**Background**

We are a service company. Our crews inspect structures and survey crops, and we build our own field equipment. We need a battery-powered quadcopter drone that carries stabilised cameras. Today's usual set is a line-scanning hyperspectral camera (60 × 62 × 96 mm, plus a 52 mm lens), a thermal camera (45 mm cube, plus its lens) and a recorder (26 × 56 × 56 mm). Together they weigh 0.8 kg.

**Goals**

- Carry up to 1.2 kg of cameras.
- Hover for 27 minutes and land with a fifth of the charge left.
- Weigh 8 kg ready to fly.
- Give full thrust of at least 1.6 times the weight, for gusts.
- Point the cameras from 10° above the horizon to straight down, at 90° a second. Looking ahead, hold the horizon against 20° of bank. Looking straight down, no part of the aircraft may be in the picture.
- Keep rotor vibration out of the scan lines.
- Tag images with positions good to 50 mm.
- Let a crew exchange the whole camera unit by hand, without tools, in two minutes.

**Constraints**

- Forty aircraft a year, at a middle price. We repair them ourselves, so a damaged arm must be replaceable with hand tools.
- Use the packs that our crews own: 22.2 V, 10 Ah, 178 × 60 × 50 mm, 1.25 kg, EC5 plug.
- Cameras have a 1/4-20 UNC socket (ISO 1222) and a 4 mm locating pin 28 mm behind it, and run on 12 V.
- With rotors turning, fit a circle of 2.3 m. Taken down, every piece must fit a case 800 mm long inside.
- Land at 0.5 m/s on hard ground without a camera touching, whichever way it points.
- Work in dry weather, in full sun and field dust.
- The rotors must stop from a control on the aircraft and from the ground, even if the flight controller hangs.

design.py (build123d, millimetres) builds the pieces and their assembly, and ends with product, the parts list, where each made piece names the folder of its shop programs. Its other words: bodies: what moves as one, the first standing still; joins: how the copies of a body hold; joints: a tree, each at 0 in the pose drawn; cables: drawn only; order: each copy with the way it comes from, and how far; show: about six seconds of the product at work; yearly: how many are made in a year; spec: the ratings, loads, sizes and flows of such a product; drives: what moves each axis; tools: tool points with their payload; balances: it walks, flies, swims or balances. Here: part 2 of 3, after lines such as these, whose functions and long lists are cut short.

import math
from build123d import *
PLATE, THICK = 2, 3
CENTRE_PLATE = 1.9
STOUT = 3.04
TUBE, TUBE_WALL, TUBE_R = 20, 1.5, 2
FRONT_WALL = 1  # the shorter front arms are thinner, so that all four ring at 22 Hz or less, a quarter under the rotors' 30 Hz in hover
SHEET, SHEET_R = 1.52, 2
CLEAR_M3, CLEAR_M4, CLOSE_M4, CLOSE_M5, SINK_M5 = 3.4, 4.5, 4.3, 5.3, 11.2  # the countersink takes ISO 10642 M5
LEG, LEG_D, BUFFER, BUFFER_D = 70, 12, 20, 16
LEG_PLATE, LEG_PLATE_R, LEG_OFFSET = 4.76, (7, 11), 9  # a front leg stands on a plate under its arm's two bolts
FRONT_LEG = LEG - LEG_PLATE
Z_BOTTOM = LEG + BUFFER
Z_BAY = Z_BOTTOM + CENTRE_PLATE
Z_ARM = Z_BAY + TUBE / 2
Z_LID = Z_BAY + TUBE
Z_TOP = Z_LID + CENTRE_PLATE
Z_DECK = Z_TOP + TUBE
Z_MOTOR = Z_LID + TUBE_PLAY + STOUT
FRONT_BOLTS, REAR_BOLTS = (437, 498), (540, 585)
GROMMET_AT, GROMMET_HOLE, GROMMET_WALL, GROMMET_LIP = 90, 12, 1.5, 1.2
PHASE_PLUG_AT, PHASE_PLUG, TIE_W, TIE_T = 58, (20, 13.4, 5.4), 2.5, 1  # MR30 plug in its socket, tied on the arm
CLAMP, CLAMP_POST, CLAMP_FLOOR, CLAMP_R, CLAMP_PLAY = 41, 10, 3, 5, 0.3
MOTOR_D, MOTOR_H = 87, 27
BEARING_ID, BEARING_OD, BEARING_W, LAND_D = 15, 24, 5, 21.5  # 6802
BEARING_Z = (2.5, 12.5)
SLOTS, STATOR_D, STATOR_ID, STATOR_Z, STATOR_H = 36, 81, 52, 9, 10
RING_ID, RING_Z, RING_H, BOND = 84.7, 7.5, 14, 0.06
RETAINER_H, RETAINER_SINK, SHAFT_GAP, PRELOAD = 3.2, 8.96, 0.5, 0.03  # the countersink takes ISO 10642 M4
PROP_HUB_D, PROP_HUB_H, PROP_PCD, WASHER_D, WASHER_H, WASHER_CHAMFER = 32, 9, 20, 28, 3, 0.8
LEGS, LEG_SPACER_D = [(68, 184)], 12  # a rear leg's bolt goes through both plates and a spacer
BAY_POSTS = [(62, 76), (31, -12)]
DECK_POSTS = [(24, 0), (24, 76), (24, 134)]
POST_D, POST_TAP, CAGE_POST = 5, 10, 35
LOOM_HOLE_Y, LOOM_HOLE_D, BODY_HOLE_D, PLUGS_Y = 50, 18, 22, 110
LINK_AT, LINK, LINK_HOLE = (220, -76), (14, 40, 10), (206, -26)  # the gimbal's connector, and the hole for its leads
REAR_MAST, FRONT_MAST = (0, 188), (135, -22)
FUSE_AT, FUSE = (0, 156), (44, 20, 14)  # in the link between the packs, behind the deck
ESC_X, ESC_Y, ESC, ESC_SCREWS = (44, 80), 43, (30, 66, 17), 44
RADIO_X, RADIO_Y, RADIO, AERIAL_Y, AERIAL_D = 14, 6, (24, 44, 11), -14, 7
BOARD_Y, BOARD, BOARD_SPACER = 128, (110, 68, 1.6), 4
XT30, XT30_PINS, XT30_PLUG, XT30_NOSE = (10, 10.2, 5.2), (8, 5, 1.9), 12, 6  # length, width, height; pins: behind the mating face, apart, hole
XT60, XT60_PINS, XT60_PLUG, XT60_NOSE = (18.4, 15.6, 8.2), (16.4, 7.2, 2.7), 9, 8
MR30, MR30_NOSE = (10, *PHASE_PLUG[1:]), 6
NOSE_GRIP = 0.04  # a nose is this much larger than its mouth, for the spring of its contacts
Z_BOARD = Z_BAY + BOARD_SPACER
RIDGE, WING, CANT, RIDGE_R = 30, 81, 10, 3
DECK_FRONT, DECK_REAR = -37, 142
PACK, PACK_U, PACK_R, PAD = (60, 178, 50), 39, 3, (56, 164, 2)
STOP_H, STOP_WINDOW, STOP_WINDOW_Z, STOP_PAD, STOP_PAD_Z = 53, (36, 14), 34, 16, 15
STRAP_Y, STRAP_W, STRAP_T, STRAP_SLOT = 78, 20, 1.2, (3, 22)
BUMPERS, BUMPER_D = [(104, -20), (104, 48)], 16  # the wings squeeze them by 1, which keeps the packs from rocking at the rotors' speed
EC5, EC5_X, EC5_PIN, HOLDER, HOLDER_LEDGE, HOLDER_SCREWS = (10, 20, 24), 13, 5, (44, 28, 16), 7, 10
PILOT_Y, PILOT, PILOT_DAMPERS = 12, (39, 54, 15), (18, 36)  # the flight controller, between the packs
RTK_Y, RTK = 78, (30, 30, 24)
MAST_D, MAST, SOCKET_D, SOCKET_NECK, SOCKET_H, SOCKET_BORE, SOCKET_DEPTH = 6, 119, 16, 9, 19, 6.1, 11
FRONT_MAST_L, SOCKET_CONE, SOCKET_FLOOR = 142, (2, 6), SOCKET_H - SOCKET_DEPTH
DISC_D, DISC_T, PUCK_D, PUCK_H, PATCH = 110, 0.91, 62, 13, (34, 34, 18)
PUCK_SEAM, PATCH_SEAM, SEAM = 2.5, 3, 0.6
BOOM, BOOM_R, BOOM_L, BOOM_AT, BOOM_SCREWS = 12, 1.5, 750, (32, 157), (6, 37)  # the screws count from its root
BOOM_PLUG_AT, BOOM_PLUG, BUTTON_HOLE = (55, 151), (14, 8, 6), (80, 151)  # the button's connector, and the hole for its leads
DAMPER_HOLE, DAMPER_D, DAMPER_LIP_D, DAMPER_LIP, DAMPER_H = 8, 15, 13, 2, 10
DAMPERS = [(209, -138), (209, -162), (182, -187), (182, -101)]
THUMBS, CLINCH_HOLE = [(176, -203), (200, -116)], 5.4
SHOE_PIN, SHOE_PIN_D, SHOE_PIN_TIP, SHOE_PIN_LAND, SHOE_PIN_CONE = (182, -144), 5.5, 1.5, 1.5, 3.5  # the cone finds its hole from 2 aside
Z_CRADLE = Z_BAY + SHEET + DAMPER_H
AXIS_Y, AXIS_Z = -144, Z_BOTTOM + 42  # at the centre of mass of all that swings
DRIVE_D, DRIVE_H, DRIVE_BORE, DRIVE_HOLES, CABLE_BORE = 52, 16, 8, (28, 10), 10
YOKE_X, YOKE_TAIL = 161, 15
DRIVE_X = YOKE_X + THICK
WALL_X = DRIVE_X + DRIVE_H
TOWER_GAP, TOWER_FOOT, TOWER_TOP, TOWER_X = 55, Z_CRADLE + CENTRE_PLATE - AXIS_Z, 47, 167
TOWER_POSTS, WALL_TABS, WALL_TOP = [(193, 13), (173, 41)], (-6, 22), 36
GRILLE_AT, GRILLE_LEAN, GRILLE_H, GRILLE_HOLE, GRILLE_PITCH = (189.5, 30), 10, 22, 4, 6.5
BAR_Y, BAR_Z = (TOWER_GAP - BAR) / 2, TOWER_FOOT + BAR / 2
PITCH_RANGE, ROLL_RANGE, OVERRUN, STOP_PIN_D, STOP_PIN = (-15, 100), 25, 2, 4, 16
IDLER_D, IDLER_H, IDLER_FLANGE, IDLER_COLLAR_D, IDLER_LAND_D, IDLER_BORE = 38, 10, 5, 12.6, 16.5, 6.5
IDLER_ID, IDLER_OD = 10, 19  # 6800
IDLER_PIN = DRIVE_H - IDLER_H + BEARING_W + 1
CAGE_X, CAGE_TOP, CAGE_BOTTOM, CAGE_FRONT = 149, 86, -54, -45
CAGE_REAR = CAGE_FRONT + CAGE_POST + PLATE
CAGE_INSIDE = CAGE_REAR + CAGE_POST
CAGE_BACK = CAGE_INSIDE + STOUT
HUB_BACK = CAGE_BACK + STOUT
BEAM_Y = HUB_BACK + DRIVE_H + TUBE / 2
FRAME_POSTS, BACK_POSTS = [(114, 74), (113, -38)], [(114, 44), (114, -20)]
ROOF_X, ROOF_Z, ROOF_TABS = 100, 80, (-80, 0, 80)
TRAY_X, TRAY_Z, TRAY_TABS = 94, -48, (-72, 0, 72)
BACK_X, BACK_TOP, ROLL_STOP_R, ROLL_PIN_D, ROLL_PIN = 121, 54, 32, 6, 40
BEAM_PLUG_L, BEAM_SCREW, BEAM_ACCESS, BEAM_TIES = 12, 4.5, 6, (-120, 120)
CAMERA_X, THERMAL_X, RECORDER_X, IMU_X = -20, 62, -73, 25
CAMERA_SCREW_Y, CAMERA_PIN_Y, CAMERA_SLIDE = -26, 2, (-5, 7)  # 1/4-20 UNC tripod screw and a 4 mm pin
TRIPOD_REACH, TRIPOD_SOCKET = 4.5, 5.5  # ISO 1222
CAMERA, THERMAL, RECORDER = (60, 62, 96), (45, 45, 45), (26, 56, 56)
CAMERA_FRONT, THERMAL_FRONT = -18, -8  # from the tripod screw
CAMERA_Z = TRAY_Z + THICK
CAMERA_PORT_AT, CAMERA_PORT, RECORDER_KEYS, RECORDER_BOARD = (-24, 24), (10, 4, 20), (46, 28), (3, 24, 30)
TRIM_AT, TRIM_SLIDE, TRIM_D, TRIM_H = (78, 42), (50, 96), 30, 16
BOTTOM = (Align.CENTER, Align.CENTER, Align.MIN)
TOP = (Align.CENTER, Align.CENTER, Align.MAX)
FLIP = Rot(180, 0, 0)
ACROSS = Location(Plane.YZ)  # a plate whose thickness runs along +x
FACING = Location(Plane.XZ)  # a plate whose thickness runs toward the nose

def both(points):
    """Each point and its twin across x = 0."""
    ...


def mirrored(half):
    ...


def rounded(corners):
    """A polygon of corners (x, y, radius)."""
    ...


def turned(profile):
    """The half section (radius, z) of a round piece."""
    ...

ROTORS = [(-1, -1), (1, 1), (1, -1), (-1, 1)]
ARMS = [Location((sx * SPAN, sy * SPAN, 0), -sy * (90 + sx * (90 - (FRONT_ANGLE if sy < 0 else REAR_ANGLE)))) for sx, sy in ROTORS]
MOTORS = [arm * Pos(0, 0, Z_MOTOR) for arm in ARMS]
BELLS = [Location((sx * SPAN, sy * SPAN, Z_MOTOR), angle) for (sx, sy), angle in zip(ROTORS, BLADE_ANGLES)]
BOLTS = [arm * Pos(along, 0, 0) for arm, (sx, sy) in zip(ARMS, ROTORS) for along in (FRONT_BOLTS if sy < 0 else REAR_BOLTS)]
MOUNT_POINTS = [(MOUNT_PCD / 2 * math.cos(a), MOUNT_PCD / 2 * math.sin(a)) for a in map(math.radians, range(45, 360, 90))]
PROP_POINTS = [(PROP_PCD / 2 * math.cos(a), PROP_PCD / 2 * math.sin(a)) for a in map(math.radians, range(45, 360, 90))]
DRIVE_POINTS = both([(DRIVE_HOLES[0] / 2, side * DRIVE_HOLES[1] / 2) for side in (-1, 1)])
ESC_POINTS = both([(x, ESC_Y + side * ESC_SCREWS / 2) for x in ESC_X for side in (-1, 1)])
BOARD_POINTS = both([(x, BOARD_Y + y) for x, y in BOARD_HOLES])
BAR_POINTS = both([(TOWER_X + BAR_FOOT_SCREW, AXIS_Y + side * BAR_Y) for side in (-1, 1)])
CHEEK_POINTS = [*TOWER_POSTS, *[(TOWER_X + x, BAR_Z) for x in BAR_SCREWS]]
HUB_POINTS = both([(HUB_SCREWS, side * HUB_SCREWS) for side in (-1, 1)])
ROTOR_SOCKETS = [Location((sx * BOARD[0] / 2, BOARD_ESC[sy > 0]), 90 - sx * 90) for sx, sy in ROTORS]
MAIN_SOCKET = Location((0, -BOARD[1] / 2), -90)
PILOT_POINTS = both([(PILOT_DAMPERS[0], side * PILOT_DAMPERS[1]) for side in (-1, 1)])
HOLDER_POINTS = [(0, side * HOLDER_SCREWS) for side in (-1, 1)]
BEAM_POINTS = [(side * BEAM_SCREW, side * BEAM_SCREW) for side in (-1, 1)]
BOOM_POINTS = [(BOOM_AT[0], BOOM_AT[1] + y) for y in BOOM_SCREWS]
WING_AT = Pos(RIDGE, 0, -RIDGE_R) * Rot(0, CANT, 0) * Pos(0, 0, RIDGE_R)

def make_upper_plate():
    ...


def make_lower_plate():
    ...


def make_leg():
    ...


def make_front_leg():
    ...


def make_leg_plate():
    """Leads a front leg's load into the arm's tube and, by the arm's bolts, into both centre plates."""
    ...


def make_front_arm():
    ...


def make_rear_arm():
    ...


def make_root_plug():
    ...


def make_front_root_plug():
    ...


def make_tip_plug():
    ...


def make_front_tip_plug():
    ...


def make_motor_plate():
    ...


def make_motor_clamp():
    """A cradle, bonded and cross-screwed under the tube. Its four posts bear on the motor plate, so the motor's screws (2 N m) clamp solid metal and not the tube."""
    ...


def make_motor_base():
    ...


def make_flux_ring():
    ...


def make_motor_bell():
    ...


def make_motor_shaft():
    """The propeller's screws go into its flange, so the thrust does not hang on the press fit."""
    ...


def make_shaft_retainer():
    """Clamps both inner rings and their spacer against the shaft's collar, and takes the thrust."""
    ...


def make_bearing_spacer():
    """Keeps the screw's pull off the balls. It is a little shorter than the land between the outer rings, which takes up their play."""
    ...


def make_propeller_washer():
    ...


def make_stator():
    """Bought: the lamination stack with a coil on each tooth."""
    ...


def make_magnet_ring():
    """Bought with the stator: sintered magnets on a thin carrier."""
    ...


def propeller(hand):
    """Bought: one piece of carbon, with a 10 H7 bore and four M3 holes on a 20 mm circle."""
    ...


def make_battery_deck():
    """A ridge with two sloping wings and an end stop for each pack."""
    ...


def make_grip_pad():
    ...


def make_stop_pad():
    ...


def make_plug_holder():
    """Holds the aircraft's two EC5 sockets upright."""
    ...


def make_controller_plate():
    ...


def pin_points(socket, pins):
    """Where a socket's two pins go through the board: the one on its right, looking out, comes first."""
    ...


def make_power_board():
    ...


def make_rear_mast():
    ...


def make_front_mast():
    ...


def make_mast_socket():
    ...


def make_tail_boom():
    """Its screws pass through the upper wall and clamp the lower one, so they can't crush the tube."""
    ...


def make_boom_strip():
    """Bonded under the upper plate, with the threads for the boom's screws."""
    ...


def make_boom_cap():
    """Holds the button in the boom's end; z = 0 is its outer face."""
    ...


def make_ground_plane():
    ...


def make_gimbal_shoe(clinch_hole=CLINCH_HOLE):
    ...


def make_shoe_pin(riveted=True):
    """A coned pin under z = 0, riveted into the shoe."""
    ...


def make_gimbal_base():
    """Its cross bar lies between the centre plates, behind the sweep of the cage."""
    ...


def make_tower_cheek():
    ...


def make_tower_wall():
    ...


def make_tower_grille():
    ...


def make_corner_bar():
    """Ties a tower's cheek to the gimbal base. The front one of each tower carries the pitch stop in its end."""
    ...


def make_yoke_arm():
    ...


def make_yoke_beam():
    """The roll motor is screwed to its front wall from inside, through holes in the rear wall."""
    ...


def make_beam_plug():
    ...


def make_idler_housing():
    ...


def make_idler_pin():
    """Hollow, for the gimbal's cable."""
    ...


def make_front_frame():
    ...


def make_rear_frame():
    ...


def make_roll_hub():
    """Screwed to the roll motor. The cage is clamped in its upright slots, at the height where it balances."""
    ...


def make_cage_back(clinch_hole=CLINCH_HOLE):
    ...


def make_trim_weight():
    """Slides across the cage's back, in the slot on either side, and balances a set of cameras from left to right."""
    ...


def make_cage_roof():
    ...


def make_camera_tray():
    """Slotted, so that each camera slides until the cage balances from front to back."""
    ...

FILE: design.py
# ---------------------------------------------------------------- bought parts

def screw(d, length, head, key):
    """A shank below z = 0 under a head of the given half section, with a hexagon socket."""
    with BuildPart() as part:
        revolve(turned([(0, -length), (0.38 * d, -length), (d / 2, 0.12 * d - length), (d / 2, 0), *head, (0, head[-1][1])]), Axis.Z)
        with BuildSketch(Plane.XY.offset(head[-1][1])):
            RegularPolygon(key / 2, 6, major_radius=False)
        extrude(amount=-0.6 * head[-1][1], mode=Mode.SUBTRACT)
    return part.part


def button_screw(d, length):
    """ISO 7380."""
    return screw(d, length, [(0.95 * d, 0), (0.95 * d, 0.08 * d), (0.86 * d, 0.22 * d), (0.68 * d, 0.42 * d), (0.42 * d, 0.55 * d)], (d + 1) / 2)


def sunk_screw(d, length):
    """ISO 10642."""
    return revolved([(0, -length), (0.4 * d, -length), (d / 2, 0.1 * d - length), (d / 2, -0.62 * d), (1.12 * d, 0), (0.35 * d, 0), (0.35 * d, -0.45 * d), (0, -0.45 * d)])


def lock_nut(d, flats, body, height):
    """ISO 10511."""
    with BuildPart() as nut:
        with BuildSketch():
            RegularPolygon(flats / 2, 6, major_radius=False)
        extrude(amount=body)
        Cylinder(0.47 * flats, height, align=BOTTOM)
        Hole(d / 2)
    return nut.part


def sleeve(bore, d, height):
    with BuildPart() as part:
        Cylinder(d / 2, height, align=BOTTOM)
        Hole(bore / 2)
    return part.part


def revolved(profile):
    with BuildPart() as part:
        revolve(turned(profile), Axis.Z)
    return part.part


def long_standoff(length):
    """Tapped M3 at both ends."""
    return revolved([(1.5, 0), (POST_D / 2, 0), (POST_D / 2, length), (1.5, length), (1.5, length - POST_TAP), (0, length - POST_TAP), (0, POST_TAP), (1.5, POST_TAP)])


def grommet(hole, panel):
    """For a hole in a panel that lies under z = 0."""
    bore, groove, rim = hole / 2 - GROMMET_WALL, hole / 2, hole / 2 + GROMMET_WALL
    return revolved([(bore, -panel - GROMMET_LIP), (rim, -panel - GROMMET_LIP), (rim, -panel), (groove, -panel), (groove, 0), (rim, 0), (rim - 0.5, GROMMET_LIP), (bore, GROMMET_LIP)])


def cable_bush(hole, depth):
    """Lines a hole that runs down from z = 0."""
    bore, seat, rim = hole / 2 - 0.8, hole / 2 - 0.05, hole / 2 + 1
    return revolved([(bore, -depth), (seat, -depth), (seat, 0), (rim, 0), (rim, 1), (bore, 1)])


def cable_tie(width, height):
    """Round a tube that runs along x, and round what lies on its top."""
    with BuildPart() as tie:
        with BuildSketch(Plane.YZ):
            inside = rounded(mirrored([(width / 2, TUBE / 2 + height, 0.5), (TUBE / 2, TUBE / 2, TUBE_R), (TUBE / 2, -TUBE / 2, TUBE_R)]))
            offset(inside, TIE_T)
            add(inside, mode=Mode.SUBTRACT)
        extrude(amount=TIE_W / 2, both=True)
        with Locations((0, 0, -TUBE / 2)):
            Box(4.5, 4.5, 3.5, align=TOP)
    return tie.part


def case(size, radius=2):
    """The housing of a bought unit, standing on z = 0."""
    with BuildPart() as unit:
        Box(*size, align=BOTTOM)
        fillet(unit.edges().filter_by(Axis.Z), radius)
        chamfer(unit.faces().sort_by(Axis.Z)[-1].edges(), min(radius / 3, 1))
    return unit.part


def seam(size, radius, z):
    """The groove round a housing where its cover meets it."""
    with BuildPart() as groove:
        with BuildSketch(Plane.XY.offset(z)):
            Rectangle(size[0] + 2, size[1] + 2)
            RectangleRounded(size[0] - SEAM, size[1] - SEAM, radius, mode=Mode.SUBTRACT)
        extrude(amount=SEAM)
    return groove.part


def keyed(size, grip=0):
    """The section of a connector's nose, across x: two cut corners let it in one way only."""
    with BuildSketch(Plane.YZ) as section:
        outline = Rectangle(size[1] - 2 + grip, size[2] - 1.6 + grip)
        chamfer(outline.vertices().group_by(Axis.X)[-1], 1)
    return section.sketch


def connector(size, nose, way=1, pins=None):
    """Half of a connector that faces along way x from x = 0. A positive nose stands out, a negative one is its mouth; pins go down into a board."""
    with BuildPart() as half:
        with BuildSketch(Plane.YZ):
            RectangleRounded(size[1], size[2], 0.8)
        extrude(amount=-way * size[0])
        extrude(keyed(size, NOSE_GRIP if nose > 0 else 0), abs(nose), dir=(way * nose, 0, 0), mode=Mode.ADD if nose > 0 else Mode.SUBTRACT)
        if pins:
            with Locations(*pin_points(Location(), pins)):
                Cylinder(pins[2] / 2 - 0.05, size[2] / 2 + BOARD[2] + 1, align=TOP)
    return half.part


def make_damper(upper):
    """A hollow silicone ball with a neck and a lip at each end, for an upper plate of that thickness; z = 0 is the underside of the lower plate."""
    neck, lip, low, high = DAMPER_HOLE / 2, DAMPER_LIP_D / 2, SHEET, SHEET + DAMPER_H
    with BuildPart() as damper:
        with BuildSketch(Plane.XZ):
            with BuildLine():
                Polyline((lip - 1, high), (neck, high), (neck, high + upper), (lip, high + upper), (lip - 1, high + upper + DAMPER_LIP), (2.5, high + upper + DAMPER_LIP),
                         (2.5, high - 1.5), (DAMPER_D / 2 - 2, high - 3), (DAMPER_D / 2 - 2, low + 3), (2.5, low + 1.5),
                         (2.5, -DAMPER_LIP), (lip - 1, -DAMPER_LIP), (lip, 0), (neck, 0), (neck, low), (lip - 1, low))
                ThreePointArc((lip - 1, low), (DAMPER_D / 2, (low + high) / 2), (lip - 1, high))
            make_face()
        revolve(axis=Axis.Z)
    return damper.part


def make_speed_controller():
    with BuildPart() as esc:
        add(case(ESC))
        with Locations((0, 0, ESC[2])):
            with GridLocations(4, 0, 6, 1):
                Box(2, ESC[1] - 14, 4, align=TOP, mode=Mode.SUBTRACT)
        with Locations((0, ESC_SCREWS / 2), (0, -ESC_SCREWS / 2)):
            Cylinder(3 / 2, 7, align=BOTTOM, mode=Mode.SUBTRACT)
        extrude(Pos(0, -ESC[1] / 2, TUBE / 2) * ACROSS * keyed(MR30), MR30_NOSE, dir=(0, 1, 0), mode=Mode.SUBTRACT)  # the motor's socket
    return esc.part


def make_radio():
    with BuildPart() as radio:
        add(case(RADIO))
        with Locations((0, AERIAL_Y)):
            Cylinder(AERIAL_D / 2, 38, align=TOP)
        fillet(radio.edges().sort_by(Axis.Z)[0], 2.5)
    return radio.part


def make_arming_button():
    with BuildPart() as button:
        Cylinder(7 / 2, 3, align=BOTTOM)
        Cylinder(4 / 2, 8, align=BOTTOM)
        Cylinder(7 / 2, CENTRE_PLATE, align=TOP)
        with Locations((0, 0, -CENTRE_PLATE)):
            Cylinder(9.5 / 2, 14 - CENTRE_PLATE, align=TOP)
        with Locations((0, 0, -14)):
            Box(6, 0.6, 5.1, align=TOP)
    return button.part


def make_button_nut():
    with BuildPart() as nut:
        with BuildSketch():
            RegularPolygon(10 / 2, 6, major_radius=False)
            Circle(7 / 2, mode=Mode.SUBTRACT)
        extrude(amount=2)
    return nut.part


def make_pack():
    with BuildPart() as pack:
        Box(*PACK, align=BOTTOM)
        fillet(pack.edges(), PACK_R)
    return pack.part


def make_bumper():
    with BuildPart() as bumper:
        Sphere(BUMPER_D / 2, arc_size1=0, align=BOTTOM)
    return bumper.part


def make_strap():
    """Round the pack and the wing under it; z = 0 is the wing's underside."""
    high = SHEET + PAD[2] + PACK[2]
    with BuildPart() as strap:
        with BuildSketch(Plane.XZ):
            add(rounded(mirrored([(PACK[0] / 2 + STRAP_T, high + STRAP_T, PACK_R + STRAP_T), (PACK[0] / 2 + STRAP_T, -STRAP_T, STRAP_T)])))
            add(rounded(mirrored([(PACK[0] / 2, high, PACK_R), (PACK[0] / 2, 0, 0.1)])), mode=Mode.SUBTRACT)
        extrude(amount=STRAP_W / 2, both=True)
        with Locations((-PACK[0] / 2 - STRAP_T - 1, 0, high / 2)):  # buckle
            Box(2, STRAP_W + 5, 12)
    return strap.part


def make_ec5_socket():
    with BuildPart() as socket:
        add(case(EC5, 3))
        with Locations(*[(0, side * EC5_PIN, EC5[2]) for side in (-1, 1)]):
            Cylinder(3.5, 9, align=TOP, mode=Mode.SUBTRACT)
    return socket.part


def make_ec5_plug():
    with BuildPart() as plug:
        add(case(EC5, 3))
        with Locations(*[(0, side * EC5_PIN) for side in (-1, 1)]):
            Cylinder(3.5, 8, align=TOP)
    return plug.part


def make_gps_puck():
    with BuildPart() as puck:
        Cylinder(PUCK_D / 2, PUCK_H, align=BOTTOM)
        fillet(puck.edges().filter_by(GeomType.CIRCLE).sort_by(Axis.Z)[-1], 7)
        with Locations((0, 0, PUCK_SEAM)):
            add(sleeve(PUCK_D - 2 * SEAM, PUCK_D + 2, SEAM), mode=Mode.SUBTRACT)
        Cylinder(4 / 2, 6, align=TOP)
    return puck.part


def make_patch_antenna():
    with BuildPart() as antenna:
        add(case(PATCH, 5))
        add(seam(PATCH, 5, PATCH_SEAM), mode=Mode.SUBTRACT)
        with BuildSketch(Plane.XZ.offset(PATCH[1] / 2)):  # SMA socket
            with Locations((0, PATCH[2] / 2)):
                RegularPolygon(8 / 2, 6, major_radius=False)
        extrude(amount=7)
        Cylinder(4 / 2, 7, align=TOP)
    return antenna.part


def drive_half(top):
    """Half of a gimbal motor, with its four tapped holes in the face at z = 0."""
    with BuildPart() as half:
        Cylinder(DRIVE_D / 2, top, align=BOTTOM)
        chamfer(half.edges().filter_by(GeomType.CIRCLE), 0.5)
        Hole(DRIVE_BORE / 2)
        with Locations(*DRIVE_POINTS):
            Cylinder(3 / 2, 6.5, align=BOTTOM, mode=Mode.SUBTRACT)
    return half.part


def camera(size, front, lens_z=0, barrels=()):
    """A camera standing on z = 0 over its 1/4-20 UNC socket, with a locating pin; barrels are (diameter, length) from its front face."""
    with BuildPart() as unit:
        with Locations((0, front + size[1] / 2)):
            add(case(size, 3))
        y = front
        for d, length in barrels:
            with BuildSketch(Plane.XZ.offset(-y)):
                with Locations((0, lens_z)):
                    Circle(d / 2)
            extrude(amount=length)
            y -= length
        if barrels:
            with BuildSketch(Plane.XZ.offset(-y)):
                with Locations((0, lens_z)):
                    Circle(d / 2 - 2.5)
            extrude(amount=-3, mode=Mode.SUBTRACT)
        Cylinder(6.35 / 2, TRIPOD_SOCKET, align=BOTTOM, mode=Mode.SUBTRACT)
        with Locations((0, CAMERA_PIN_Y - CAMERA_SCREW_Y)):
            Cylinder(4 / 2, 2.5, align=TOP)
    return unit.part


def make_hyperspectral_camera():
    with BuildPart() as unit:
        add(camera(CAMERA, CAMERA_FRONT, 28, [(38, 8), (33, 6), (37, 9), (30, 17), (33, 12)]))
        with Locations((0, CAMERA_FRONT + CAMERA[1] / 2)):
            add(seam(CAMERA, 3, CAMERA[2] - 24), mode=Mode.SUBTRACT)
        with Locations((CAMERA_PORT_AT[0], CAMERA_FRONT, CAMERA_PORT_AT[1])):
            Box(*CAMERA_PORT)
            Box(CAMERA_PORT[0] - 3, CAMERA_PORT[1], CAMERA_PORT[2] - 3, align=(Align.CENTER, Align.MAX, Align.CENTER), mode=Mode.SUBTRACT)
    return unit.part


def make_data_recorder():
    with BuildPart() as unit:
        add(camera(RECORDER, CAMERA_FRONT))
        with BuildSketch(Plane.YZ.offset(-RECORDER[0] / 2)):
            with Locations(*[(CAMERA_FRONT + 7, z) for z in RECORDER_KEYS]):
                Circle(3)
        extrude(amount=-1.5)
        with Locations((-RECORDER[0] / 2, CAMERA_FRONT + RECORDER[1] - 3, RECORDER[2] / 2)):  # the video link
            Box(*RECORDER_BOARD, align=(Align.MAX, Align.MAX, Align.CENTER))
    return unit.part


# ---------------------------------------------------------------- places

GIMBAL = Pos(0, AXIS_Y, AXIS_Z)
TOWERS = [GIMBAL * Rot(0, 0, 180), GIMBAL]  # right (motor), left (idler)
PACK_SEAT = (WING_AT * Pos(PACK_U, 0, 0)).position
WINGS = [Pos(side * PACK_SEAT.X, 0, Z_DECK + PACK_SEAT.Z) * Rot(0, side * CANT, 0) for side in (-1, 1)]
PACK_FRONT = DECK_FRONT - SHEET_R + PAD[2]
PACK_Y = PACK_FRONT + PACK[1] / 2
Z_RIDGE = Z_DECK + SHEET
Z_PILOT = Z_RIDGE + DAMPER_H + THICK
Z_SOCKET = Z_RIDGE + HOLDER_LEDGE
Z_PUCK = Z_TOP + 2 * SOCKET_FLOOR + MAST
Z_DISC = Z_TOP + 2 * SOCKET_FLOOR + FRONT_MAST_L
Z_BOOM = Z_TOP + BOOM / 2
BOOM_END = Pos(BOOM_AT[0], BOOM_AT[1] + BOOM_L + CENTRE_PLATE, Z_BOOM) * Rot(-90, 0, 0)  # z points to the tail
CAMERAS = [GIMBAL * Pos(x, CAMERA_SCREW_Y, CAMERA_Z) for x in (CAMERA_X, THERMAL_X, RECORDER_X)]
Z_PARTS = Z_BOARD + BOARD[2]
ROTOR_PLUGS = [Pos(0, BOARD_Y, Z_PARTS + XT30[2] / 2) * socket for socket in ROTOR_SOCKETS]
MAIN_PLUG = Pos(0, BOARD_Y, Z_PARTS + XT60[2] / 2) * MAIN_SOCKET
ROOT_CONNECTORS = [Pos(sx * ESC_X[sy > 0], ESC_Y - ESC[1] / 2, Z_ARM) * ACROSS for sx, sy in ROTORS]
LEG_PLATES = [arm * Pos(sum(FRONT_BOLTS) / 2, 0, FRONT_LEG + BUFFER) * Rot(0, 0, turn) for arm, turn in zip(ARMS[0::2], (180, 0))]
FRONT_LEGS = [tuple((plate * Pos(0, LEG_OFFSET)).position)[:2] for plate in LEG_PLATES]
FRONT_BOLT_PLACES, REAR_BOLT_PLACES = BOLTS[0:2] + BOLTS[4:6], BOLTS[2:4] + BOLTS[6:8]
GOVERNOR_X, GOVERNOR = 70, (50, 20, 10)  # the gimbal's controller
BALANCE_PLUGS = [Pos(side * 149, 165, Z_TOP + 6) * Rot(0, -side * 40, 0) for side in (-1, 1)]


def facing(y, points, way=1):
    """Places on a plate of the gimbal at depth y; way 1 points z to the nose, -1 to the tail."""
    return [GIMBAL * Pos(x, y, z) * Rot(90 * way, 0, 0) for x, z in points]


if __name__ == "__main__":
    m3x6, m3x8, m3x12, m4x8, m4x30, m4x35, m5x35 = (button_screw(d, length) for d, length in ((3, 6), (3, 8), (3, 12), (4, 8), (4, 30), (4, 35), (5, 35)))
    prop_screw = screw(3, 20, [(2.75, 0), (2.75, 2.7), (2.5, 3)], 2.5)
    holder_screw, cross_screw = (revolved([(0, -length), (0.3, -length), (1.45, 2.3 - length), (1.45, 0), (2.75, 0), (2.75, 1.4), (1.8, 2.4), (0, 2.4)]) for length in (9.5, 13))
    camera_screw = screw(6.35, THICK + TRIPOD_REACH, [(5.5, 0), (5.5, 1), (3.5, 3.3)], 4)
    thumb_screw = revolved([(0, -6), (2, -6), (2, 0), (4, 0), (4, 6), (8, 6), (8, 9.5), (0, 9.5)])
    clinch_nut = revolved([(2, -0.9), (2.7, -0.9), (2.7, 0), (3.95, 0), (3.95, 2), (2, 2)])
    stop_pin, roll_pin = (revolved([(0, 0), (d / 2 - 0.3, 0), (d / 2, 0.6), (d / 2, length - 0.3), (d / 2 - 0.3, length), (0, length)])
                          for d, length in ((STOP_PIN_D, STOP_PIN), (ROLL_PIN_D, ROLL_PIN)))
    buffer = revolved([(0, 0), (BUFFER_D / 2 - 1, 0), (BUFFER_D / 2, 1), (BUFFER_D / 2, BUFFER), (2, BUFFER), (2, BUFFER + 6), (0, BUFFER + 6)])
    arm_grommet, front_grommet = grommet(GROMMET_HOLE, TUBE_WALL), grommet(GROMMET_HOLE, FRONT_WALL)
    m4_nut, retainer_screw, leg_screw = lock_nut(4, 7, 3.2, 5), sunk_screw(4, 10), sunk_screw(5, 16)
    short_post, cage_post, tower_post = sleeve(3, POST_D, TUBE), long_standoff(CAGE_POST), long_standoff(TOWER_GAP)
    board_post = revolved([(1.5, -BOARD_SPACER), (2.8, -BOARD_SPACER), (2.8, 0), (2.13, 0), (2.13, 1.5), (1.5, 1.5)])
    inner_ring, outer_ring, bearing_spacer = sleeve(BEARING_ID, 17.9, BEARING_W), sleeve(18.4, BEARING_OD, BEARING_W), make_bearing_spacer()
    front_arm, front_root_plug, front_tip_plug = make_front_arm(), make_front_root_plug(), make_front_tip_plug()
    rear_arm, root_plug, tip_plug = make_rear_arm(), make_root_plug(), make_tip_plug()
    leg, front_leg, leg_plate, leg_spacer = make_leg(), make_front_leg(), make_leg_plate(), sleeve(CLOSE_M5, LEG_SPACER_D, TUBE)
    xt30_socket, xt30_plug, mr30_plug = connector(XT30, XT30_NOSE, pins=XT30_PINS), connector((XT30_PLUG, *XT30[1:]), -XT30_NOSE, -1), connector(MR30, MR30_NOSE)
    motor_plate, motor_clamp, motor_base, stator = make_motor_plate(), make_motor_clamp(), make_motor_base(), make_stator()
    bell, flux_ring, magnet_ring, shaft, retainer = make_motor_bell(), make_flux_ring(), make_magnet_ring(), make_motor_shaft(), make_shaft_retainer()
    anticlockwise, clockwise, washer = propeller(1), propeller(-1), make_propeller_washer()
    esc, radio, mast_socket = make_speed_controller(), make_radio(), make_mast_socket()
    pad, stop_pad, pack, strap, ec5_socket, ec5_plug = make_grip_pad(), make_stop_pad(), make_pack(), make_strap(), make_ec5_socket(), make_ec5_plug()
    shoe, cheek, wall, grille, corner_bar = make_gimbal_shoe(), make_tower_cheek(), make_tower_wall(), make_tower_grille(), make_corner_bar()
    yoke_arm, beam_plug, drive_case, drive_bell = make_yoke_arm(), make_beam_plug(), drive_half(7), drive_half(DRIVE_H - 7)
    bumper, shoe_pin, controller_damper, gimbal_damper = make_bumper(), make_shoe_pin(), make_damper(THICK), make_damper(CENTRE_PLATE)
    balance_plug, phase_plug, arm_tie, beam_tie = case((6, 18, 12), 0.6), case(PHASE_PLUG, 1.5), cable_tie(*PHASE_PLUG[1:]), cable_tie(4, 5.2)

    assembly = Compound(children=[
        Pos(0, 0, Z_BOTTOM) * make_lower_plate(),  # Lower plate-1
        Pos(0, 0, Z_LID) * make_upper_plate(),  # Upper plate-1
        *[Pos(x, y, BUFFER) * leg for x, y in both(LEGS)],  # Leg
        *[Pos(x, y, Z_BAY) * leg_spacer for x, y in both(LEGS)],  # Leg spacer
        *[Pos(x, y, Z_TOP) * m5x35 for x, y in both(LEGS)],  # Leg bolt
        *[place * leg_plate for place in LEG_PLATES],  # Leg plate
        *[Pos(x, y, BUFFER) * front_leg for x, y in FRONT_LEGS],  # Front leg
        *[Pos(x, y, Z_BOTTOM) * leg_screw for x, y in FRONT_LEGS],  # Leg screw
        *[Pos(x, y, 0) * buffer for x, y in FRONT_LEGS + both(LEGS)],  # Rubber foot
        *[Pos(x, y, Z_BAY) * short_post for x, y in both(BAY_POSTS)],  # Bay standoff
        *[Pos(x, y, Z_BOTTOM) * FLIP * m3x8 for x, y in both(BAY_POSTS)],  # Bay screw
        *[Pos(x, y, Z_TOP) * m3x8 for x, y in both(BAY_POSTS)],  # Bay screw
        *[Pos(x, ESC_Y, Z_BAY) * esc for x, in both([(x,) for x in ESC_X])],  # Speed controller
        *[Pos(x, y, Z_BOTTOM) * FLIP * m3x8 for x, y in ESC_POINTS],  # Controller screw
        Pos(0, BOARD_Y, Z_BOARD) * make_power_board(),  # Power board-1
        *[Pos(x, y, Z_BOARD) * board_post for x, y in BOARD_POINTS],  # Board standoff
        *[Pos(x, y, Z_BOTTOM) * FLIP * m3x6 for x, y in BOARD_POINTS],  # Board screw
        *[place * xt30_socket for place in ROTOR_PLUGS],  # Rotor socket
        *[place * xt30_plug for place in ROTOR_PLUGS],  # Rotor plug
        MAIN_PLUG * connector(XT60, -XT60_NOSE, pins=XT60_PINS),  # Main socket-1
        MAIN_PLUG * connector((XT60_PLUG, *XT60[1:]), XT60_NOSE, -1),  # Main plug-1
        *[place * mr30_plug for place in ROOT_CONNECTORS],  # Root connector
        Pos(-RADIO_X, RADIO_Y, Z_BAY) * radio,  # Control receiver-1
        Pos(RADIO_X, RADIO_Y, Z_BAY) * radio,  # Telemetry radio-1
        Pos(*BOOM_AT, Z_LID - LEG_PLATE) * make_boom_strip(),  # Boom strip-1
        Pos(*BOOM_AT, Z_BOOM) * make_tail_boom(),  # Tail boom-1
        *[Pos(x, y, Z_TOP + FRONT_WALL) * m3x8 for x, y in BOOM_POINTS],  # Boom screw
        BOOM_END * make_boom_cap(),  # Boom cap-1
        BOOM_END * make_arming_button(),  # Arming button-1
        BOOM_END * make_button_nut(),  # Button nut-1
        Pos(*BOOM_PLUG_AT, Z_TOP) * case(BOOM_PLUG),  # Boom plug-1
        Pos(*FUSE_AT, Z_TOP) * case(FUSE),  # Pack fuse-1
        Pos(0, LOOM_HOLE_Y, Z_TOP) * grommet(BODY_HOLE_D, CENTRE_PLATE),  # Body grommet-1
        *[Pos(*at, Z_TOP) * grommet(GROMMET_HOLE, CENTRE_PLATE) for at in (LINK_HOLE, BUTTON_HOLE)],  # Link grommet
        Pos(*LINK_AT, Z_TOP) * case(LINK),  # Gimbal connector-1

        *[arm * Pos(0, 0, Z_ARM) * front_arm for arm in ARMS[0::2]],  # Front arm
        *[arm * Pos(0, 0, Z_ARM) * rear_arm for arm in ARMS[1::2]],  # Rear arm
        *[bolt * Pos(0, 0, Z_ARM) * front_root_plug for bolt in FRONT_BOLT_PLACES],  # Front root plug
        *[bolt * Pos(0, 0, Z_ARM) * root_plug for bolt in REAR_BOLT_PLACES],  # Root plug
        *[bolt * Pos(0, 0, Z_TOP) * m4x35 for bolt in FRONT_BOLT_PLACES],  # Front arm bolt
        *[bolt * Pos(0, 0, Z_TOP) * m4x30 for bolt in REAR_BOLT_PLACES],  # Arm bolt
        *[bolt * Pos(0, 0, Z_BOTTOM - LEG_PLATE) * FLIP * m4_nut for bolt in FRONT_BOLT_PLACES],  # Arm nut
        *[bolt * Pos(0, 0, Z_BOTTOM) * FLIP * m4_nut for bolt in REAR_BOLT_PLACES],  # Arm nut
        *[arm * Pos(0, 0, Z_ARM) * front_tip_plug for arm in ARMS[0::2]],  # Front tip plug
        *[arm * Pos(0, 0, Z_ARM) * tip_plug for arm in ARMS[1::2]],  # Tip plug
        *[arm * Pos(GROMMET_AT, 0, Z_LID) * front_grommet for arm in ARMS[0::2]],  # Front grommet
        *[arm * Pos(GROMMET_AT, 0, Z_LID) * arm_grommet for arm in ARMS[1::2]],  # Grommet
        *[arm * Pos(0, 0, Z_MOTOR - STOUT) * motor_plate for arm in ARMS],  # Motor plate
        *[arm * Pos(0, 0, Z_BAY - CLAMP_FLOOR) * motor_clamp for arm in ARMS],  # Motor clamp
        *[arm * Pos(x, y, Z_BAY - CLAMP_FLOOR) * FLIP * m4x35 for arm in ARMS for x, y in MOUNT_POINTS],  # Motor screw
        *[arm * Pos(0, 0, Z_BAY - CLAMP_FLOOR) * FLIP * cross_screw for arm in ARMS],  # Cross screw
        *[arm * Pos(PHASE_PLUG_AT, 0, Z_LID) * phase_plug for arm in ARMS],  # Phase plug
        *[arm * Pos(PHASE_PLUG_AT, 0, Z_ARM) * arm_tie for arm in ARMS],  # Arm tie

        *[motor * motor_base for motor in MOTORS],  # Motor base
        *[motor * Pos(0, 0, STATOR_Z) * stator for motor in MOTORS],  # Stator
        *[motor * Pos(0, 0, z) * outer_ring for motor in MOTORS for z in BEARING_Z],  # Bearing outer ring
        *[rotor * Pos(0, 0, z) * inner_ring for rotor in BELLS for z in BEARING_Z],  # Bearing inner ring
        *[rotor * Pos(0, 0, BEARING_Z[0] + BEARING_W) * bearing_spacer for rotor in BELLS],  # Bearing spacer
        *[rotor * shaft for rotor in BELLS],  # Motor shaft
        *[rotor * bell for rotor in BELLS],  # Motor bell
        *[rotor * Pos(0, 0, RING_Z) * flux_ring for rotor in BELLS],  # Flux ring
        *[rotor * Pos(0, 0, STATOR_Z) * magnet_ring for rotor in BELLS],  # Magnet ring
        *[rotor * Pos(0, 0, BEARING_Z[0] - RETAINER_H) * retainer for rotor in BELLS],  # Shaft retainer
        *[rotor * Pos(0, 0, BEARING_Z[0] - RETAINER_H) * FLIP * retainer_screw for rotor in BELLS],  # Retainer screw
        *[rotor * Pos(0, 0, MOTOR_H) * anticlockwise for rotor in BELLS[:2]],  # Anticlockwise propeller
        *[rotor * Pos(0, 0, MOTOR_H) * clockwise for rotor in BELLS[2:]],  # Clockwise propeller
        *[rotor * Pos(0, 0, MOTOR_H + PROP_HUB_H) * washer for rotor in BELLS],  # Propeller washer
        *[rotor * Pos(x, y, MOTOR_H + PROP_HUB_H + WASHER_H) * prop_screw for rotor in BELLS for x, y in PROP_POINTS],  # Propeller screw

        Pos(0, 0, Z_DECK) * make_battery_deck(),  # Battery deck-1
        *[Pos(x, y, Z_TOP) * short_post for x, y in both(DECK_POSTS)],  # Deck standoff
        *[Pos(x, y, Z_LID) * FLIP * m3x8 for x, y in both(DECK_POSTS)],  # Deck screw
        *[Pos(x, y, Z_RIDGE) * m3x8 for x, y in both(DECK_POSTS)],  # Deck screw
        *[Pos(x, y, Z_TOP) * bumper for x, y in both(BUMPERS)],  # Wing bumper
        *[wing * Pos(0, PACK_Y, SHEET) * pad for wing in WINGS],  # Grip pad
        *[wing * Pos(0, PACK_FRONT, STOP_PAD_Z) * FACING * stop_pad for wing in WINGS],  # Stop pad
        Pos(0, LOOM_HOLE_Y, Z_RIDGE) * grommet(LOOM_HOLE_D, SHEET),  # Loom grommet-1
        *[wing * Pos(0, PACK_Y, SHEET + PAD[2]) * pack for wing in WINGS],  # Battery pack
        *[wing * Pos(0, STRAP_Y, 0) * strap for wing in WINGS],  # Strap
        Pos(0, PLUGS_Y, Z_RIDGE) * make_plug_holder(),  # Plug holder-1
        *[Pos(x, PLUGS_Y + y, Z_DECK) * FLIP * holder_screw for x, y in HOLDER_POINTS],  # Holder screw
        *[Pos(side * EC5_X, PLUGS_Y, Z_SOCKET) * ec5_socket for side in (-1, 1)],  # Power socket
        *[Pos(side * EC5_X, PLUGS_Y, Z_SOCKET + EC5[2]) * ec5_plug for side in (-1, 1)],  # Pack plug
        *[place * balance_plug for place in BALANCE_PLUGS],  # Balance plug
        *[Pos(x, PILOT_Y + y, Z_DECK) * controller_damper for x, y in PILOT_POINTS],  # Controller damper
        Pos(0, PILOT_Y, Z_PILOT - THICK) * make_controller_plate(),  # Controller plate-1
        Pos(0, PILOT_Y, Z_PILOT) * case(PILOT, 3),  # Flight controller-1
        Pos(0, RTK_Y, Z_RIDGE) * case(RTK, 3),  # Survey receiver-1

        *[Pos(*at, Z_TOP) * mast_socket for at in (REAR_MAST, FRONT_MAST)],  # Mast socket
        *[Pos(*at, z) * FLIP * mast_socket for at, z in ((REAR_MAST, Z_PUCK), (FRONT_MAST, Z_DISC))],  # Mast socket
        *[Pos(*at, Z_LID) * FLIP * m4x8 for at in (REAR_MAST, FRONT_MAST)],  # Mast screw
        Pos(*REAR_MAST, Z_TOP + SOCKET_FLOOR) * make_rear_mast(),  # Rear mast-1
        Pos(*FRONT_MAST, Z_TOP + SOCKET_FLOOR) * make_front_mast(),  # Front mast-1
        Pos(*REAR_MAST, Z_PUCK) * make_gps_puck(),  # Navigation puck-1
        Pos(*FRONT_MAST, Z_DISC) * make_ground_plane(),  # Ground plane-1
        Pos(*FRONT_MAST, Z_DISC + DISC_T) * make_patch_antenna(),  # Patch antenna-1

        Pos(0, 0, Z_BAY + SHEET) * Rot(0, 180, 0) * shoe,  # Gimbal shoe-1
        Pos(0, 0, Z_BAY) * shoe,  # Gimbal shoe-2
        *[Pos(x, y, Z_BAY + SHEET) * clinch_nut for x, y in both(THUMBS)],  # Shoe nut
        *[Pos(x, y, Z_BAY) * shoe_pin for x, y in both([SHOE_PIN])],  # Shoe pin
        *[Pos(x, y, Z_BOTTOM) * FLIP * thumb_screw for x, y in both(THUMBS)],  # Thumb screw
        *[Pos(x, y, Z_BAY) * gimbal_damper for x, y in both(DAMPERS)],  # Gimbal damper
        Pos(0, 0, Z_CRADLE) * make_gimbal_base(),  # Gimbal base-1
        *[tower * Pos(TOWER_X, side * BAR_Y, BAR_Z) * corner_bar for tower in TOWERS for side in (-1, 1)],  # Corner bar

        *[Pos(x, y, Z_CRADLE) * FLIP * m3x8 for x, y in BAR_POINTS],  # Bar screw
        *[tower * Pos(YOKE_X, side * BAR_Y, BAR_Z) * ACROSS * stop_pin for tower, side in zip(TOWERS, (1, -1))],  # Pitch stop
        *[tower * Pos(0, y, 0) * FACING * cheek for tower in TOWERS for y in (-TOWER_GAP / 2, TOWER_GAP / 2 + PLATE)],  # Tower cheek
        *[tower * Pos(WALL_X, 0, 0) * ACROSS * wall for tower in TOWERS],  # Tower wall
        *[tower * Pos(GRILLE_AT[0], 0, GRILLE_AT[1]) * Rot(0, -GRILLE_LEAN, 0) * Pos(-PLATE / 2, 0, 0) * ACROSS * grille for tower in TOWERS],  # Tower grille
        *[tower * Pos(x, TOWER_GAP / 2, z) * FACING * tower_post for tower in TOWERS for x, z in TOWER_POSTS],  # Tower standoff
        *[tower * Pos(x, side * (TOWER_GAP / 2 + PLATE), z) * Rot(-90 * side, 0, 0) * m3x8 for tower in TOWERS for side in (-1, 1) for x, z in CHEEK_POINTS],  # Tower screw
        *[tower * Pos(WALL_X + THICK, y, z) * ACROSS * m3x8 for tower in TOWERS for y, z in DRIVE_POINTS],  # Wall screw
        TOWERS[1] * Pos(WALL_X + THICK, 0, 0) * ACROSS * grommet(CABLE_BORE, THICK),  # Tower grommet-1

        TOWERS[0] * Pos(WALL_X, 0, 0) * ACROSS * FLIP * drive_bell,  # Pitch motor bell-1
        TOWERS[0] * Pos(DRIVE_X, 0, 0) * ACROSS * drive_case,  # Pitch motor case-1
        TOWERS[1] * Pos(WALL_X, 0, 0) * ACROSS * FLIP * make_idler_housing(),  # Idler housing-1
        TOWERS[1] * Pos(WALL_X - IDLER_H, 0, 0) * ACROSS * sleeve(13.4, IDLER_OD, BEARING_W),  # Idler outer ring-1
        TOWERS[1] * Pos(WALL_X - IDLER_H, 0, 0) * ACROSS * sleeve(IDLER_ID, 12.9, BEARING_W),  # Idler inner ring-1
        TOWERS[1] * Pos(DRIVE_X, 0, 0) * ACROSS * make_idler_pin(),  # Idler pin-1
        TOWERS[1] * Pos(DRIVE_X + IDLER_PIN, 0, 0) * ACROSS * cable_bush(IDLER_BORE, IDLER_PIN),  # Idler bush-1
        *[GIMBAL * Pos(x, 0, 0) * ACROSS * yoke_arm for x in (-DRIVE_X, YOKE_X)],  # Yoke arm
        *[tower * Pos(YOKE_X, y, z) * ACROSS * FLIP * m3x8 for tower in TOWERS for y, z in DRIVE_POINTS],  # Hub screw
        GIMBAL * Pos(0, BEAM_Y, 0) * make_yoke_beam(),  # Yoke beam-1
        *[GIMBAL * Pos(x, BEAM_Y, 0) * ACROSS * beam_plug for x in (-YOKE_X, YOKE_X - BEAM_PLUG_L)],  # Beam plug
        *[GIMBAL * Pos(side * DRIVE_X, BEAM_Y + y, z) * Rot(0, 90 * side, 0) * m3x12 for side in (-1, 1) for y, z in BEAM_POINTS],  # Yoke screw
        GIMBAL * Pos(GOVERNOR_X, BEAM_Y, TUBE / 2) * case(GOVERNOR),  # Gimbal controller-1
        GIMBAL * Pos(0, BEAM_Y - TUBE / 2, 0) * FACING * drive_case,  # Roll motor case-1
        GIMBAL * Pos(0, HUB_BACK, 0) * FACING * FLIP * drive_bell,  # Roll motor bell-1
        GIMBAL * Pos(ROLL_STOP_R, BEAM_Y + TUBE / 2 + 1.5, 0) * FACING * roll_pin,  # Roll stop-1
        *[place * m3x6 for place in facing(BEAM_Y - TUBE / 2 + TUBE_WALL, DRIVE_POINTS, -1)],  # Beam screw
        GIMBAL * Pos(0, BEAM_Y + TUBE / 2, 0) * FACING * FLIP * cable_bush(DRIVE_BORE, TUBE + 5),  # Beam bush-1
        *[GIMBAL * Pos(x, BEAM_Y, 0) * beam_tie for x in BEAM_TIES],  # Beam tie

        GIMBAL * Pos(0, HUB_BACK, 0) * FACING * make_roll_hub(),  # Roll hub-1
        GIMBAL * Pos(0, CAGE_BACK, 0) * FACING * cable_bush(CABLE_BORE, THICK),  # Hub bush-1
        *[place * m4x8 for place in facing(HUB_BACK, HUB_POINTS, -1)],  # Lift screw
        *[place * clinch_nut for place in facing(CAGE_INSIDE, HUB_POINTS)],  # Lift nut
        GIMBAL * Pos(0, CAGE_BACK, 0) * FACING * make_cage_back(),  # Cage back-1
        GIMBAL * Pos(0, CAGE_REAR, 0) * FACING * make_rear_frame(),  # Rear frame-1
        GIMBAL * Pos(0, CAGE_FRONT, 0) * FACING * make_front_frame(),  # Front frame-1
        GIMBAL * Pos(0, CAGE_FRONT + CAGE_POST / 2, ROOF_Z) * make_cage_roof(),  # Cage roof-1
        GIMBAL * Pos(0, 0, TRAY_Z) * make_camera_tray(),  # Camera tray-1
        *[place * cage_post for place in facing(CAGE_INSIDE, both(BACK_POSTS)) + facing(CAGE_REAR - PLATE, both(FRAME_POSTS))],  # Cage standoff
        *[place * m3x8 for place in facing(CAGE_BACK, both(BACK_POSTS), -1) + facing(CAGE_REAR - PLATE, both(BACK_POSTS))],  # Cage screw
        *[place * m3x8 for place in facing(CAGE_REAR, both(FRAME_POSTS), -1) + facing(CAGE_FRONT - PLATE, both(FRAME_POSTS))],  # Cage screw
        *[place * m3x8 for place in facing(CAGE_BACK, DRIVE_POINTS)],  # Roll screw
        facing(CAGE_INSIDE, [TRIM_AT])[0] * make_trim_weight(),  # Trim weight-1
        facing(CAGE_BACK, [TRIM_AT], -1)[0] * button_screw(4, 10),  # Trim screw-1
        CAMERAS[0] * make_hyperspectral_camera(),  # Hyperspectral camera-1
        CAMERAS[1] * camera(THERMAL, THERMAL_FRONT),  # Thermal camera-1
        CAMERAS[1] * Pos(0, THERMAL_FRONT, 25) * FACING * revolved([(0, 0), (19, 0), (19, 20), (17, 20), (15, 17), (0, 18)]),  # Thermal lens-1
        CAMERAS[2] * make_data_recorder(),  # Data recorder-1
        *[place * Pos(0, 0, -THICK) * FLIP * camera_screw for place in CAMERAS],  # Camera screw
        GIMBAL * Pos(IMU_X, -20, CAMERA_Z) * case((18, 22, 6)),  # Inertial sensor-1
    ])


def made(folder, material, finish):
    return {"folder": folder, "material": material, "finish": finish}


def bought(name, finish, grams=None, material=None, threads=()):
    piece = {"bought": name, "finish": finish, "grams": grams, "material": material, "threads": list(threads)}
    return {key: value for key, value in piece.items() if value}


def thread(male, d, start, end, x=0, y=0):
    return {"male": male, "d": d, "pitch": {3: 0.5, 4: 0.7, 6.35: 1.27, 7: 0.75}[d], "from": [x, y, start], "to": [x, y, end]}


def standoff(length, finish):
    ends = [(0, length)] if length <= 2 * POST_TAP else [(0, POST_TAP), (length, length - POST_TAP)]
    return bought(f"round standoff M3 x {length}", finish, round(0.053 * length - 0.4, 1), ALUMINIUM, [thread(False, 3, *end) for end in ends])


def black_screw(name):
    return bought(name, "blackened steel", material=STAINLESS)


def copies(name, *numbers):
    """One number: the first so many copies. Two: from the one to the other."""
    first, last = (1, *numbers)[-2:]
    return [f"{name}-{k}" for k in range(first, last + 1)]


def share(name, each, k):
    """The copies of a piece that belong to the k-th of several like groups, counted from 0."""
    return copies(name, k * each + 1, (k + 1) * each)


LAMINATE, ALUMINIUM, BENDING, STRONG = "phenolic laminate", "aluminium 6061-T6", "aluminium 5052-H32", "aluminium 7075-T6"
STAINLESS = "stainless steel 304"
CARBON, GLOSS_CARBON, BLACK, ANODISED = "#1d1e22 plastic", "#4c5063 plastic", "black plastic", "#17181b anodised aluminium"
YELLOW = "#e0b422 plastic"
MOTOR = "frameless outrunner motor 8110, 36 slots, 42 poles, 100 rpm/V, 44.4 V 500 W"
DRIVE = "hollow-shaft brushless gimbal motor 52 x 16 with magnetic encoder, 12 V 8 W, 0.3 N m; 0.5 N m peak at 22 W"
THERMAL_UNIT = "thermal camera 640 x 512 with 19 mm lens, 12 V 2 W"
DRIVE_THREADS = [thread(False, 3, 0, 6.5, x, y) for x, y in DRIVE_POINTS]
TRIPOD = [thread(False, 6.35, 0, TRIPOD_SOCKET)]
TIE = bought("weatherproof cable tie 2.5 x 100", BLACK, 0.3, "PA6")

PIECES = {
    "Lower plate": made("lower_plate", STRONG, ANODISED),
    "Upper plate": made("upper_plate", STRONG, "#454959 anodised aluminium"),
    "Leg": made("leg", ALUMINIUM, ANODISED),
    "Front leg": made("front_leg", ALUMINIUM, ANODISED),
    "Leg plate": made("leg_plate", STRONG, ANODISED),
    "Front arm": made("front_arm", ALUMINIUM, "#353846 anodised aluminium"),
    "Rear arm": made("rear_arm", ALUMINIUM, "#353846 anodised aluminium"),
    "Root plug": made("root_plug", "ASA", BLACK),
    "Tip plug": made("tip_plug", "ASA", BLACK),
    "Front root plug": made("front_root_plug", "ASA", BLACK),
    "Front tip plug": made("front_tip_plug", "ASA", BLACK),
    "Motor plate": made("motor_plate", ALUMINIUM, ANODISED),
    "Motor clamp": made("motor_clamp", ALUMINIUM, ANODISED),
    "Motor base": made("motor_base", ALUMINIUM, ANODISED),
    "Motor bell": made("motor_bell", ALUMINIUM, ANODISED),
    "Flux ring": made("flux_ring", "mild steel S235", "black paint"),
    "Motor shaft": made("motor_shaft", "stainless steel 303", "stainless steel"),
    "Shaft retainer": made("shaft_retainer", STRONG, ANODISED),
    "Bearing spacer": made("bearing_spacer", "stainless steel 303", "stainless steel"),
    "Propeller washer": made("propeller_washer", ALUMINIUM, ANODISED),
    "Power board": made("power_board", "FR4", "#14161a plastic"),
    "Battery deck": made("battery_deck", BENDING, ANODISED),
    "Grip pad": made("grip_pad", "rubber EPDM", "black rubber"),
    "Stop pad": made("stop_pad", "rubber EPDM", "black rubber"),
    "Plug holder": made("plug_holder", "ASA", BLACK),
    "Controller plate": made("controller_plate", LAMINATE, CARBON),
    "Mast socket": made("mast_socket", ALUMINIUM, ANODISED),
    "Rear mast": made("rear_mast", STRONG, ANODISED),
    "Front mast": made("front_mast", STRONG, ANODISED),
    "Ground plane": made("ground_plane", BENDING, "aluminium"),
    "Tail boom": made("tail_boom", ALUMINIUM, "#353846 anodised aluminium"),
    "Boom strip": made("boom_strip", STRONG, ANODISED),
    "Boom cap": made("boom_cap", "ASA", BLACK),
    "Gimbal shoe": made("gimbal_shoe", BENDING, ANODISED),
    "Shoe pin": {**made("shoe_pin", STAINLESS, "stainless steel"), "set": True},
    "Gimbal base": made("gimbal_base", STRONG, ANODISED),
    "Corner bar": made("corner_bar", ALUMINIUM, ANODISED),
    "Tower cheek": made("tower_cheek", LAMINATE, CARBON),
    "Tower wall": made("tower_wall", LAMINATE, CARBON),
    "Tower grille": made("tower_grille", LAMINATE, GLOSS_CARBON),
    "Idler housing": made("idler_housing", ALUMINIUM, ANODISED),
    "Idler pin": made("idler_pin", ALUMINIUM, ANODISED),
    "Yoke arm": made("yoke_arm", LAMINATE, CARBON),
    "Yoke beam": made("yoke_beam", ALUMINIUM, ANODISED),
    "Beam plug": made("beam_plug", ALUMINIUM, "aluminium"),
    "Roll hub": made("roll_hub", ALUMINIUM, ANODISED),
    "Cage back": made("cage_back", ALUMINIUM, ANODISED),
    "Rear frame": made("rear_frame", LAMINATE, CARBON),
    "Front frame": made("front_frame", LAMINATE, CARBON),
    "Cage roof": made("cage_roof", LAMINATE, CARBON),
    "Camera tray": made("camera_tray", LAMINATE, CARBON),
    "Trim weight": made("trim_weight", "brass C360", "black paint"),

    "Anticlockwise propeller": bought("carbon propeller 28 x 9.2 inch, anticlockwise", GLOSS_CARBON, 95, "carbon fibre"),
    "Clockwise propeller": bought("carbon propeller 28 x 9.2 inch, clockwise", GLOSS_CARBON, 95, "carbon fibre"),
    "Stator": bought(MOTOR, "copper", 125, "copper"),
    "Magnet ring": bought(MOTOR, "nickel", 27, "steel"),
    "Bearing outer ring": {"bought": "BEARING 6802"},
    "Bearing inner ring": {"bought": "BEARING 6802"},
    "Idler outer ring": {"bought": "BEARING 6800"},
    "Idler inner ring": {"bought": "BEARING 6800"},
    "Pitch motor case": bought(DRIVE, ANODISED, 55, ALUMINIUM, DRIVE_THREADS),
    "Pitch motor bell": bought(DRIVE, ANODISED, 45, ALUMINIUM, DRIVE_THREADS),
    "Roll motor case": bought(DRIVE, ANODISED, 55, ALUMINIUM, DRIVE_THREADS),
    "Roll motor bell": bought(DRIVE, ANODISED, 45, ALUMINIUM, DRIVE_THREADS),
    "Battery pack": bought("LiPo battery pack 6S 22.2 V 10 Ah, with protection board and thermistor", "#e4e6ea plastic", 1250),
    "Strap": bought("hook-and-loop battery strap 20 x 300", "black fabric", 8, "fabric"),
    "Power socket": bought("EC5 socket 120 A, anti-spark", "#2f55c8 plastic", 8, "PA6"),
    "Pack plug": bought("EC5 plug 120 A", "#2f55c8 plastic", 8, "PA6"),
    "Balance plug": bought("JST XH 7-pole balance plug, on the pack's lead", "white plastic", 1, "PA6"),
    "Speed controller": bought("sensorless field-oriented speed controller, 12S 44.4 V 40 A, set to 16 A a phase and 2500 rpm", ANODISED, 48, ALUMINIUM,
                               [thread(False, 3, 0, 7, 0, side * ESC_SCREWS / 2) for side in (-1, 1)]),
    "Flight controller": bought("flight controller with gyroscopes, accelerometers and barometer, 5 V 2.5 W", "#2a2b31 plastic", 45),
    "Survey receiver": bought("RTK satellite receiver, 5 V 1 W", "#d5302f plastic", 25),
    "Navigation puck": bought("satellite receiver puck with compass, 5 V 0.5 W, M4 stud", "white plastic", 35, None, [thread(True, 4, 0, -6)]),
    "Patch antenna": bought("active satellite patch antenna, M4 stud", "#3c4252 plastic", 35, None, [thread(True, 4, 0, -7)]),
    "Control receiver": bought("2.4 GHz control receiver with a switched output, 5 V 0.5 W", BLACK, 16),
    "Telemetry radio": bought("868 MHz telemetry radio, 5 V 1 W", BLACK, 20),
    "Arming button": bought("panel push button with M7 bush, latching, two poles, 48 V 1 A", "#d5302f plastic", 4, None, [thread(True, 7, -CENTRE_PLATE, 3)]),
    "Button nut": bought("panel nut M7 x 0.75", "nickel", 0.6, "brass", [thread(False, 7, 0, 2)]),
    "Gimbal connector": bought("12-pole latching connector, plug in its socket, 12 V 5 A", BLACK, 7),
    "Boom plug": bought("two-pole latching connector, plug in its socket, 1 A", BLACK, 2),
    "Pack fuse": bought("strip fuse 60 A, 58 V, breaks 2 kA, lets through at most 20,000 A2s, in a covered holder", BLACK, 25),
    "Gimbal controller": bought("two-axis brushless gimbal controller, 12 V 1 W", BLACK, 18),
    "Inertial sensor": bought("inertial sensor module, 5 V 0.1 W", BLACK, 3),
    "Hyperspectral camera": bought("hyperspectral camera with 17 mm lens, 12 V 8 W", "#17181b paint", 520, ALUMINIUM, TRIPOD),
    "Thermal camera": bought(THERMAL_UNIT, "#aab6cf paint", 130, ALUMINIUM, TRIPOD),
    "Thermal lens": bought(THERMAL_UNIT, "#1b1c28 paint", 50, ALUMINIUM),
    "Data recorder": bought("image recorder with video link, 12 V 5 W", "#c93a12 paint", 110, ALUMINIUM, TRIPOD),
    "Gimbal damper": bought("silicone ball damper 15 x 10, for 300 g", "#d8404a rubber", 1.5, "silicone"),
    "Controller damper": bought("soft silicone ball damper 15 x 10, for 20 g", "#d8404a rubber", 1.5, "silicone"),
    "Grommet": bought("rubber grommet 12 x 9 for a 1.5 wall", "black rubber", 0.4, "rubber"),
    "Front grommet": bought("rubber grommet 12 x 9 for a 1 wall", "black rubber", 0.4, "rubber"),
    "Link grommet": bought("rubber grommet 12 x 9 for a 2 wall", "black rubber", 0.4, "rubber"),
    "Loom grommet": bought("rubber grommet 18 x 15 for a 1.5 wall", "black rubber", 0.7, "rubber"),
    "Body grommet": bought("rubber grommet 22 x 19 for a 2 wall", "black rubber", 1, "rubber"),
    "Tower grommet": bought("rubber grommet 10 x 7 for a 3 wall", "black rubber", 0.4, "rubber"),
    "Beam bush": bought("flanged nylon cable bush 8 x 25", "white plastic", 0.5, "PA6"),
    "Hub bush": bought("flanged nylon cable bush 10 x 3", "white plastic", 0.2, "PA6"),
    "Idler bush": bought("flanged nylon cable bush 6.5 x 12", "white plastic", 0.2, "PA6"),
    "Phase plug": bought("MR30 three-pole plug in its socket, 15 A, 30 A peak", BLACK, 3, "PA6"),
    "Root connector": bought("MR30 three-pole plug, 15 A, 30 A peak", BLACK, 1.5, "PA6"),
    "Rotor socket": bought("XT30PW board socket, 15 A, 30 A peak", YELLOW, 1.5, "PA6"),
    "Rotor plug": bought("XT30 plug, 15 A, 30 A peak", YELLOW, 1, "PA6"),
    "Main socket": bought("XT60PW board socket, 30 A, 60 A peak", YELLOW, 4, "PA6"),
    "Main plug": bought("XT60 plug, 30 A, 60 A peak", YELLOW, 4, "PA6"),
    "Arm tie": TIE,
    "Beam tie": TIE,
    "Rubber foot": bought("rubber buffer 16 x 20 with M4 stud, 35 N/mm", "black rubber", 7, "rubber", [thread(True, 4, BUFFER, BUFFER + 6)]),
    "Wing bumper": bought("self-adhesive domed rubber bumper 16 x 8", "black rubber", 1.3, "rubber"),
    "Leg spacer": bought("round spacer 12 x 5.3 x 20", ANODISED, 4.9, ALUMINIUM),
    "Bay standoff": standoff(TUBE, ANODISED),
    "Deck standoff": standoff(TUBE, ANODISED),
    "Cage standoff": standoff(CAGE_POST, ANODISED),
    "Tower standoff": standoff(TOWER_GAP, "aluminium"),
    "Board standoff": bought("knurled broaching standoff M3 x 4", "stainless steel", 0.6, STAINLESS, [thread(False, 3, -BOARD_SPACER, 1.5)]),
    "Thumb screw": bought("knurled thumb screw DIN 464 M4 x 6, with a nylon locking patch", ANODISED, 3, ALUMINIUM, [thread(True, 4, 0, -6)]),
    "Camera screw": bought("tripod screw 1/4-20 UNC x 7.5", "stainless steel", 3.5, STAINLESS, [thread(True, 6.35, 0, -THICK - TRIPOD_REACH)]),
    "Shoe nut": {"bought": "CLINCH M4"},
    "Lift nut": {"bought": "CLINCH M4"},
    "Pitch stop": bought("hardened stainless dowel pin 4 m6 x 16, ISO 8734", "stainless steel", 1.6, "stainless steel 420"),
    "Roll stop": bought("hardened stainless dowel pin 6 m6 x 40, ISO 8734", "stainless steel", 8.8, "stainless steel 420"),
    "Arm bolt": black_screw("ISO7380 M4x30"),
    "Front arm bolt": black_screw("ISO7380 M4x35"),
    "Leg bolt": black_screw("ISO7380 M5x35"),
    "Leg screw": black_screw("ISO10642 M5x16"),
    "Trim screw": black_screw("ISO7380 M4x10"),
    "Arm nut": {"bought": "ISO10511 M4"},
    "Motor screw": black_screw("ISO7380 M4x35"),
    "Retainer screw": black_screw("ISO10642 M4x10"),
    "Propeller screw": {"bought": "ISO4762 M3x20"},
    "Yoke screw": black_screw("ISO7380 M3x12"),
    "Cross screw": {"bought": "TAPPING 2.9x13"},
    "Holder screw": {"bought": "TAPPING 2.9x9.5"},
    **{f"{use} screw": black_screw("ISO7380 M4x8") for use in ("Mast", "Lift")},
    **{f"{use} screw": black_screw("ISO7380 M3x6") for use in ("Board", "Beam")},
    **{f"{use} screw": black_screw("ISO7380 M3x8") for use in ("Bay", "Controller", "Deck", "Bar", "Tower", "Wall", "Hub", "Cage", "Roll", "Boom")},
}


def cable(d, finish, through):
    return {"d": d, "finish": finish, "through": [[body, [round(v, 2) for v in at], [round(v, 4) for v in way]] for body, at, way in through]}
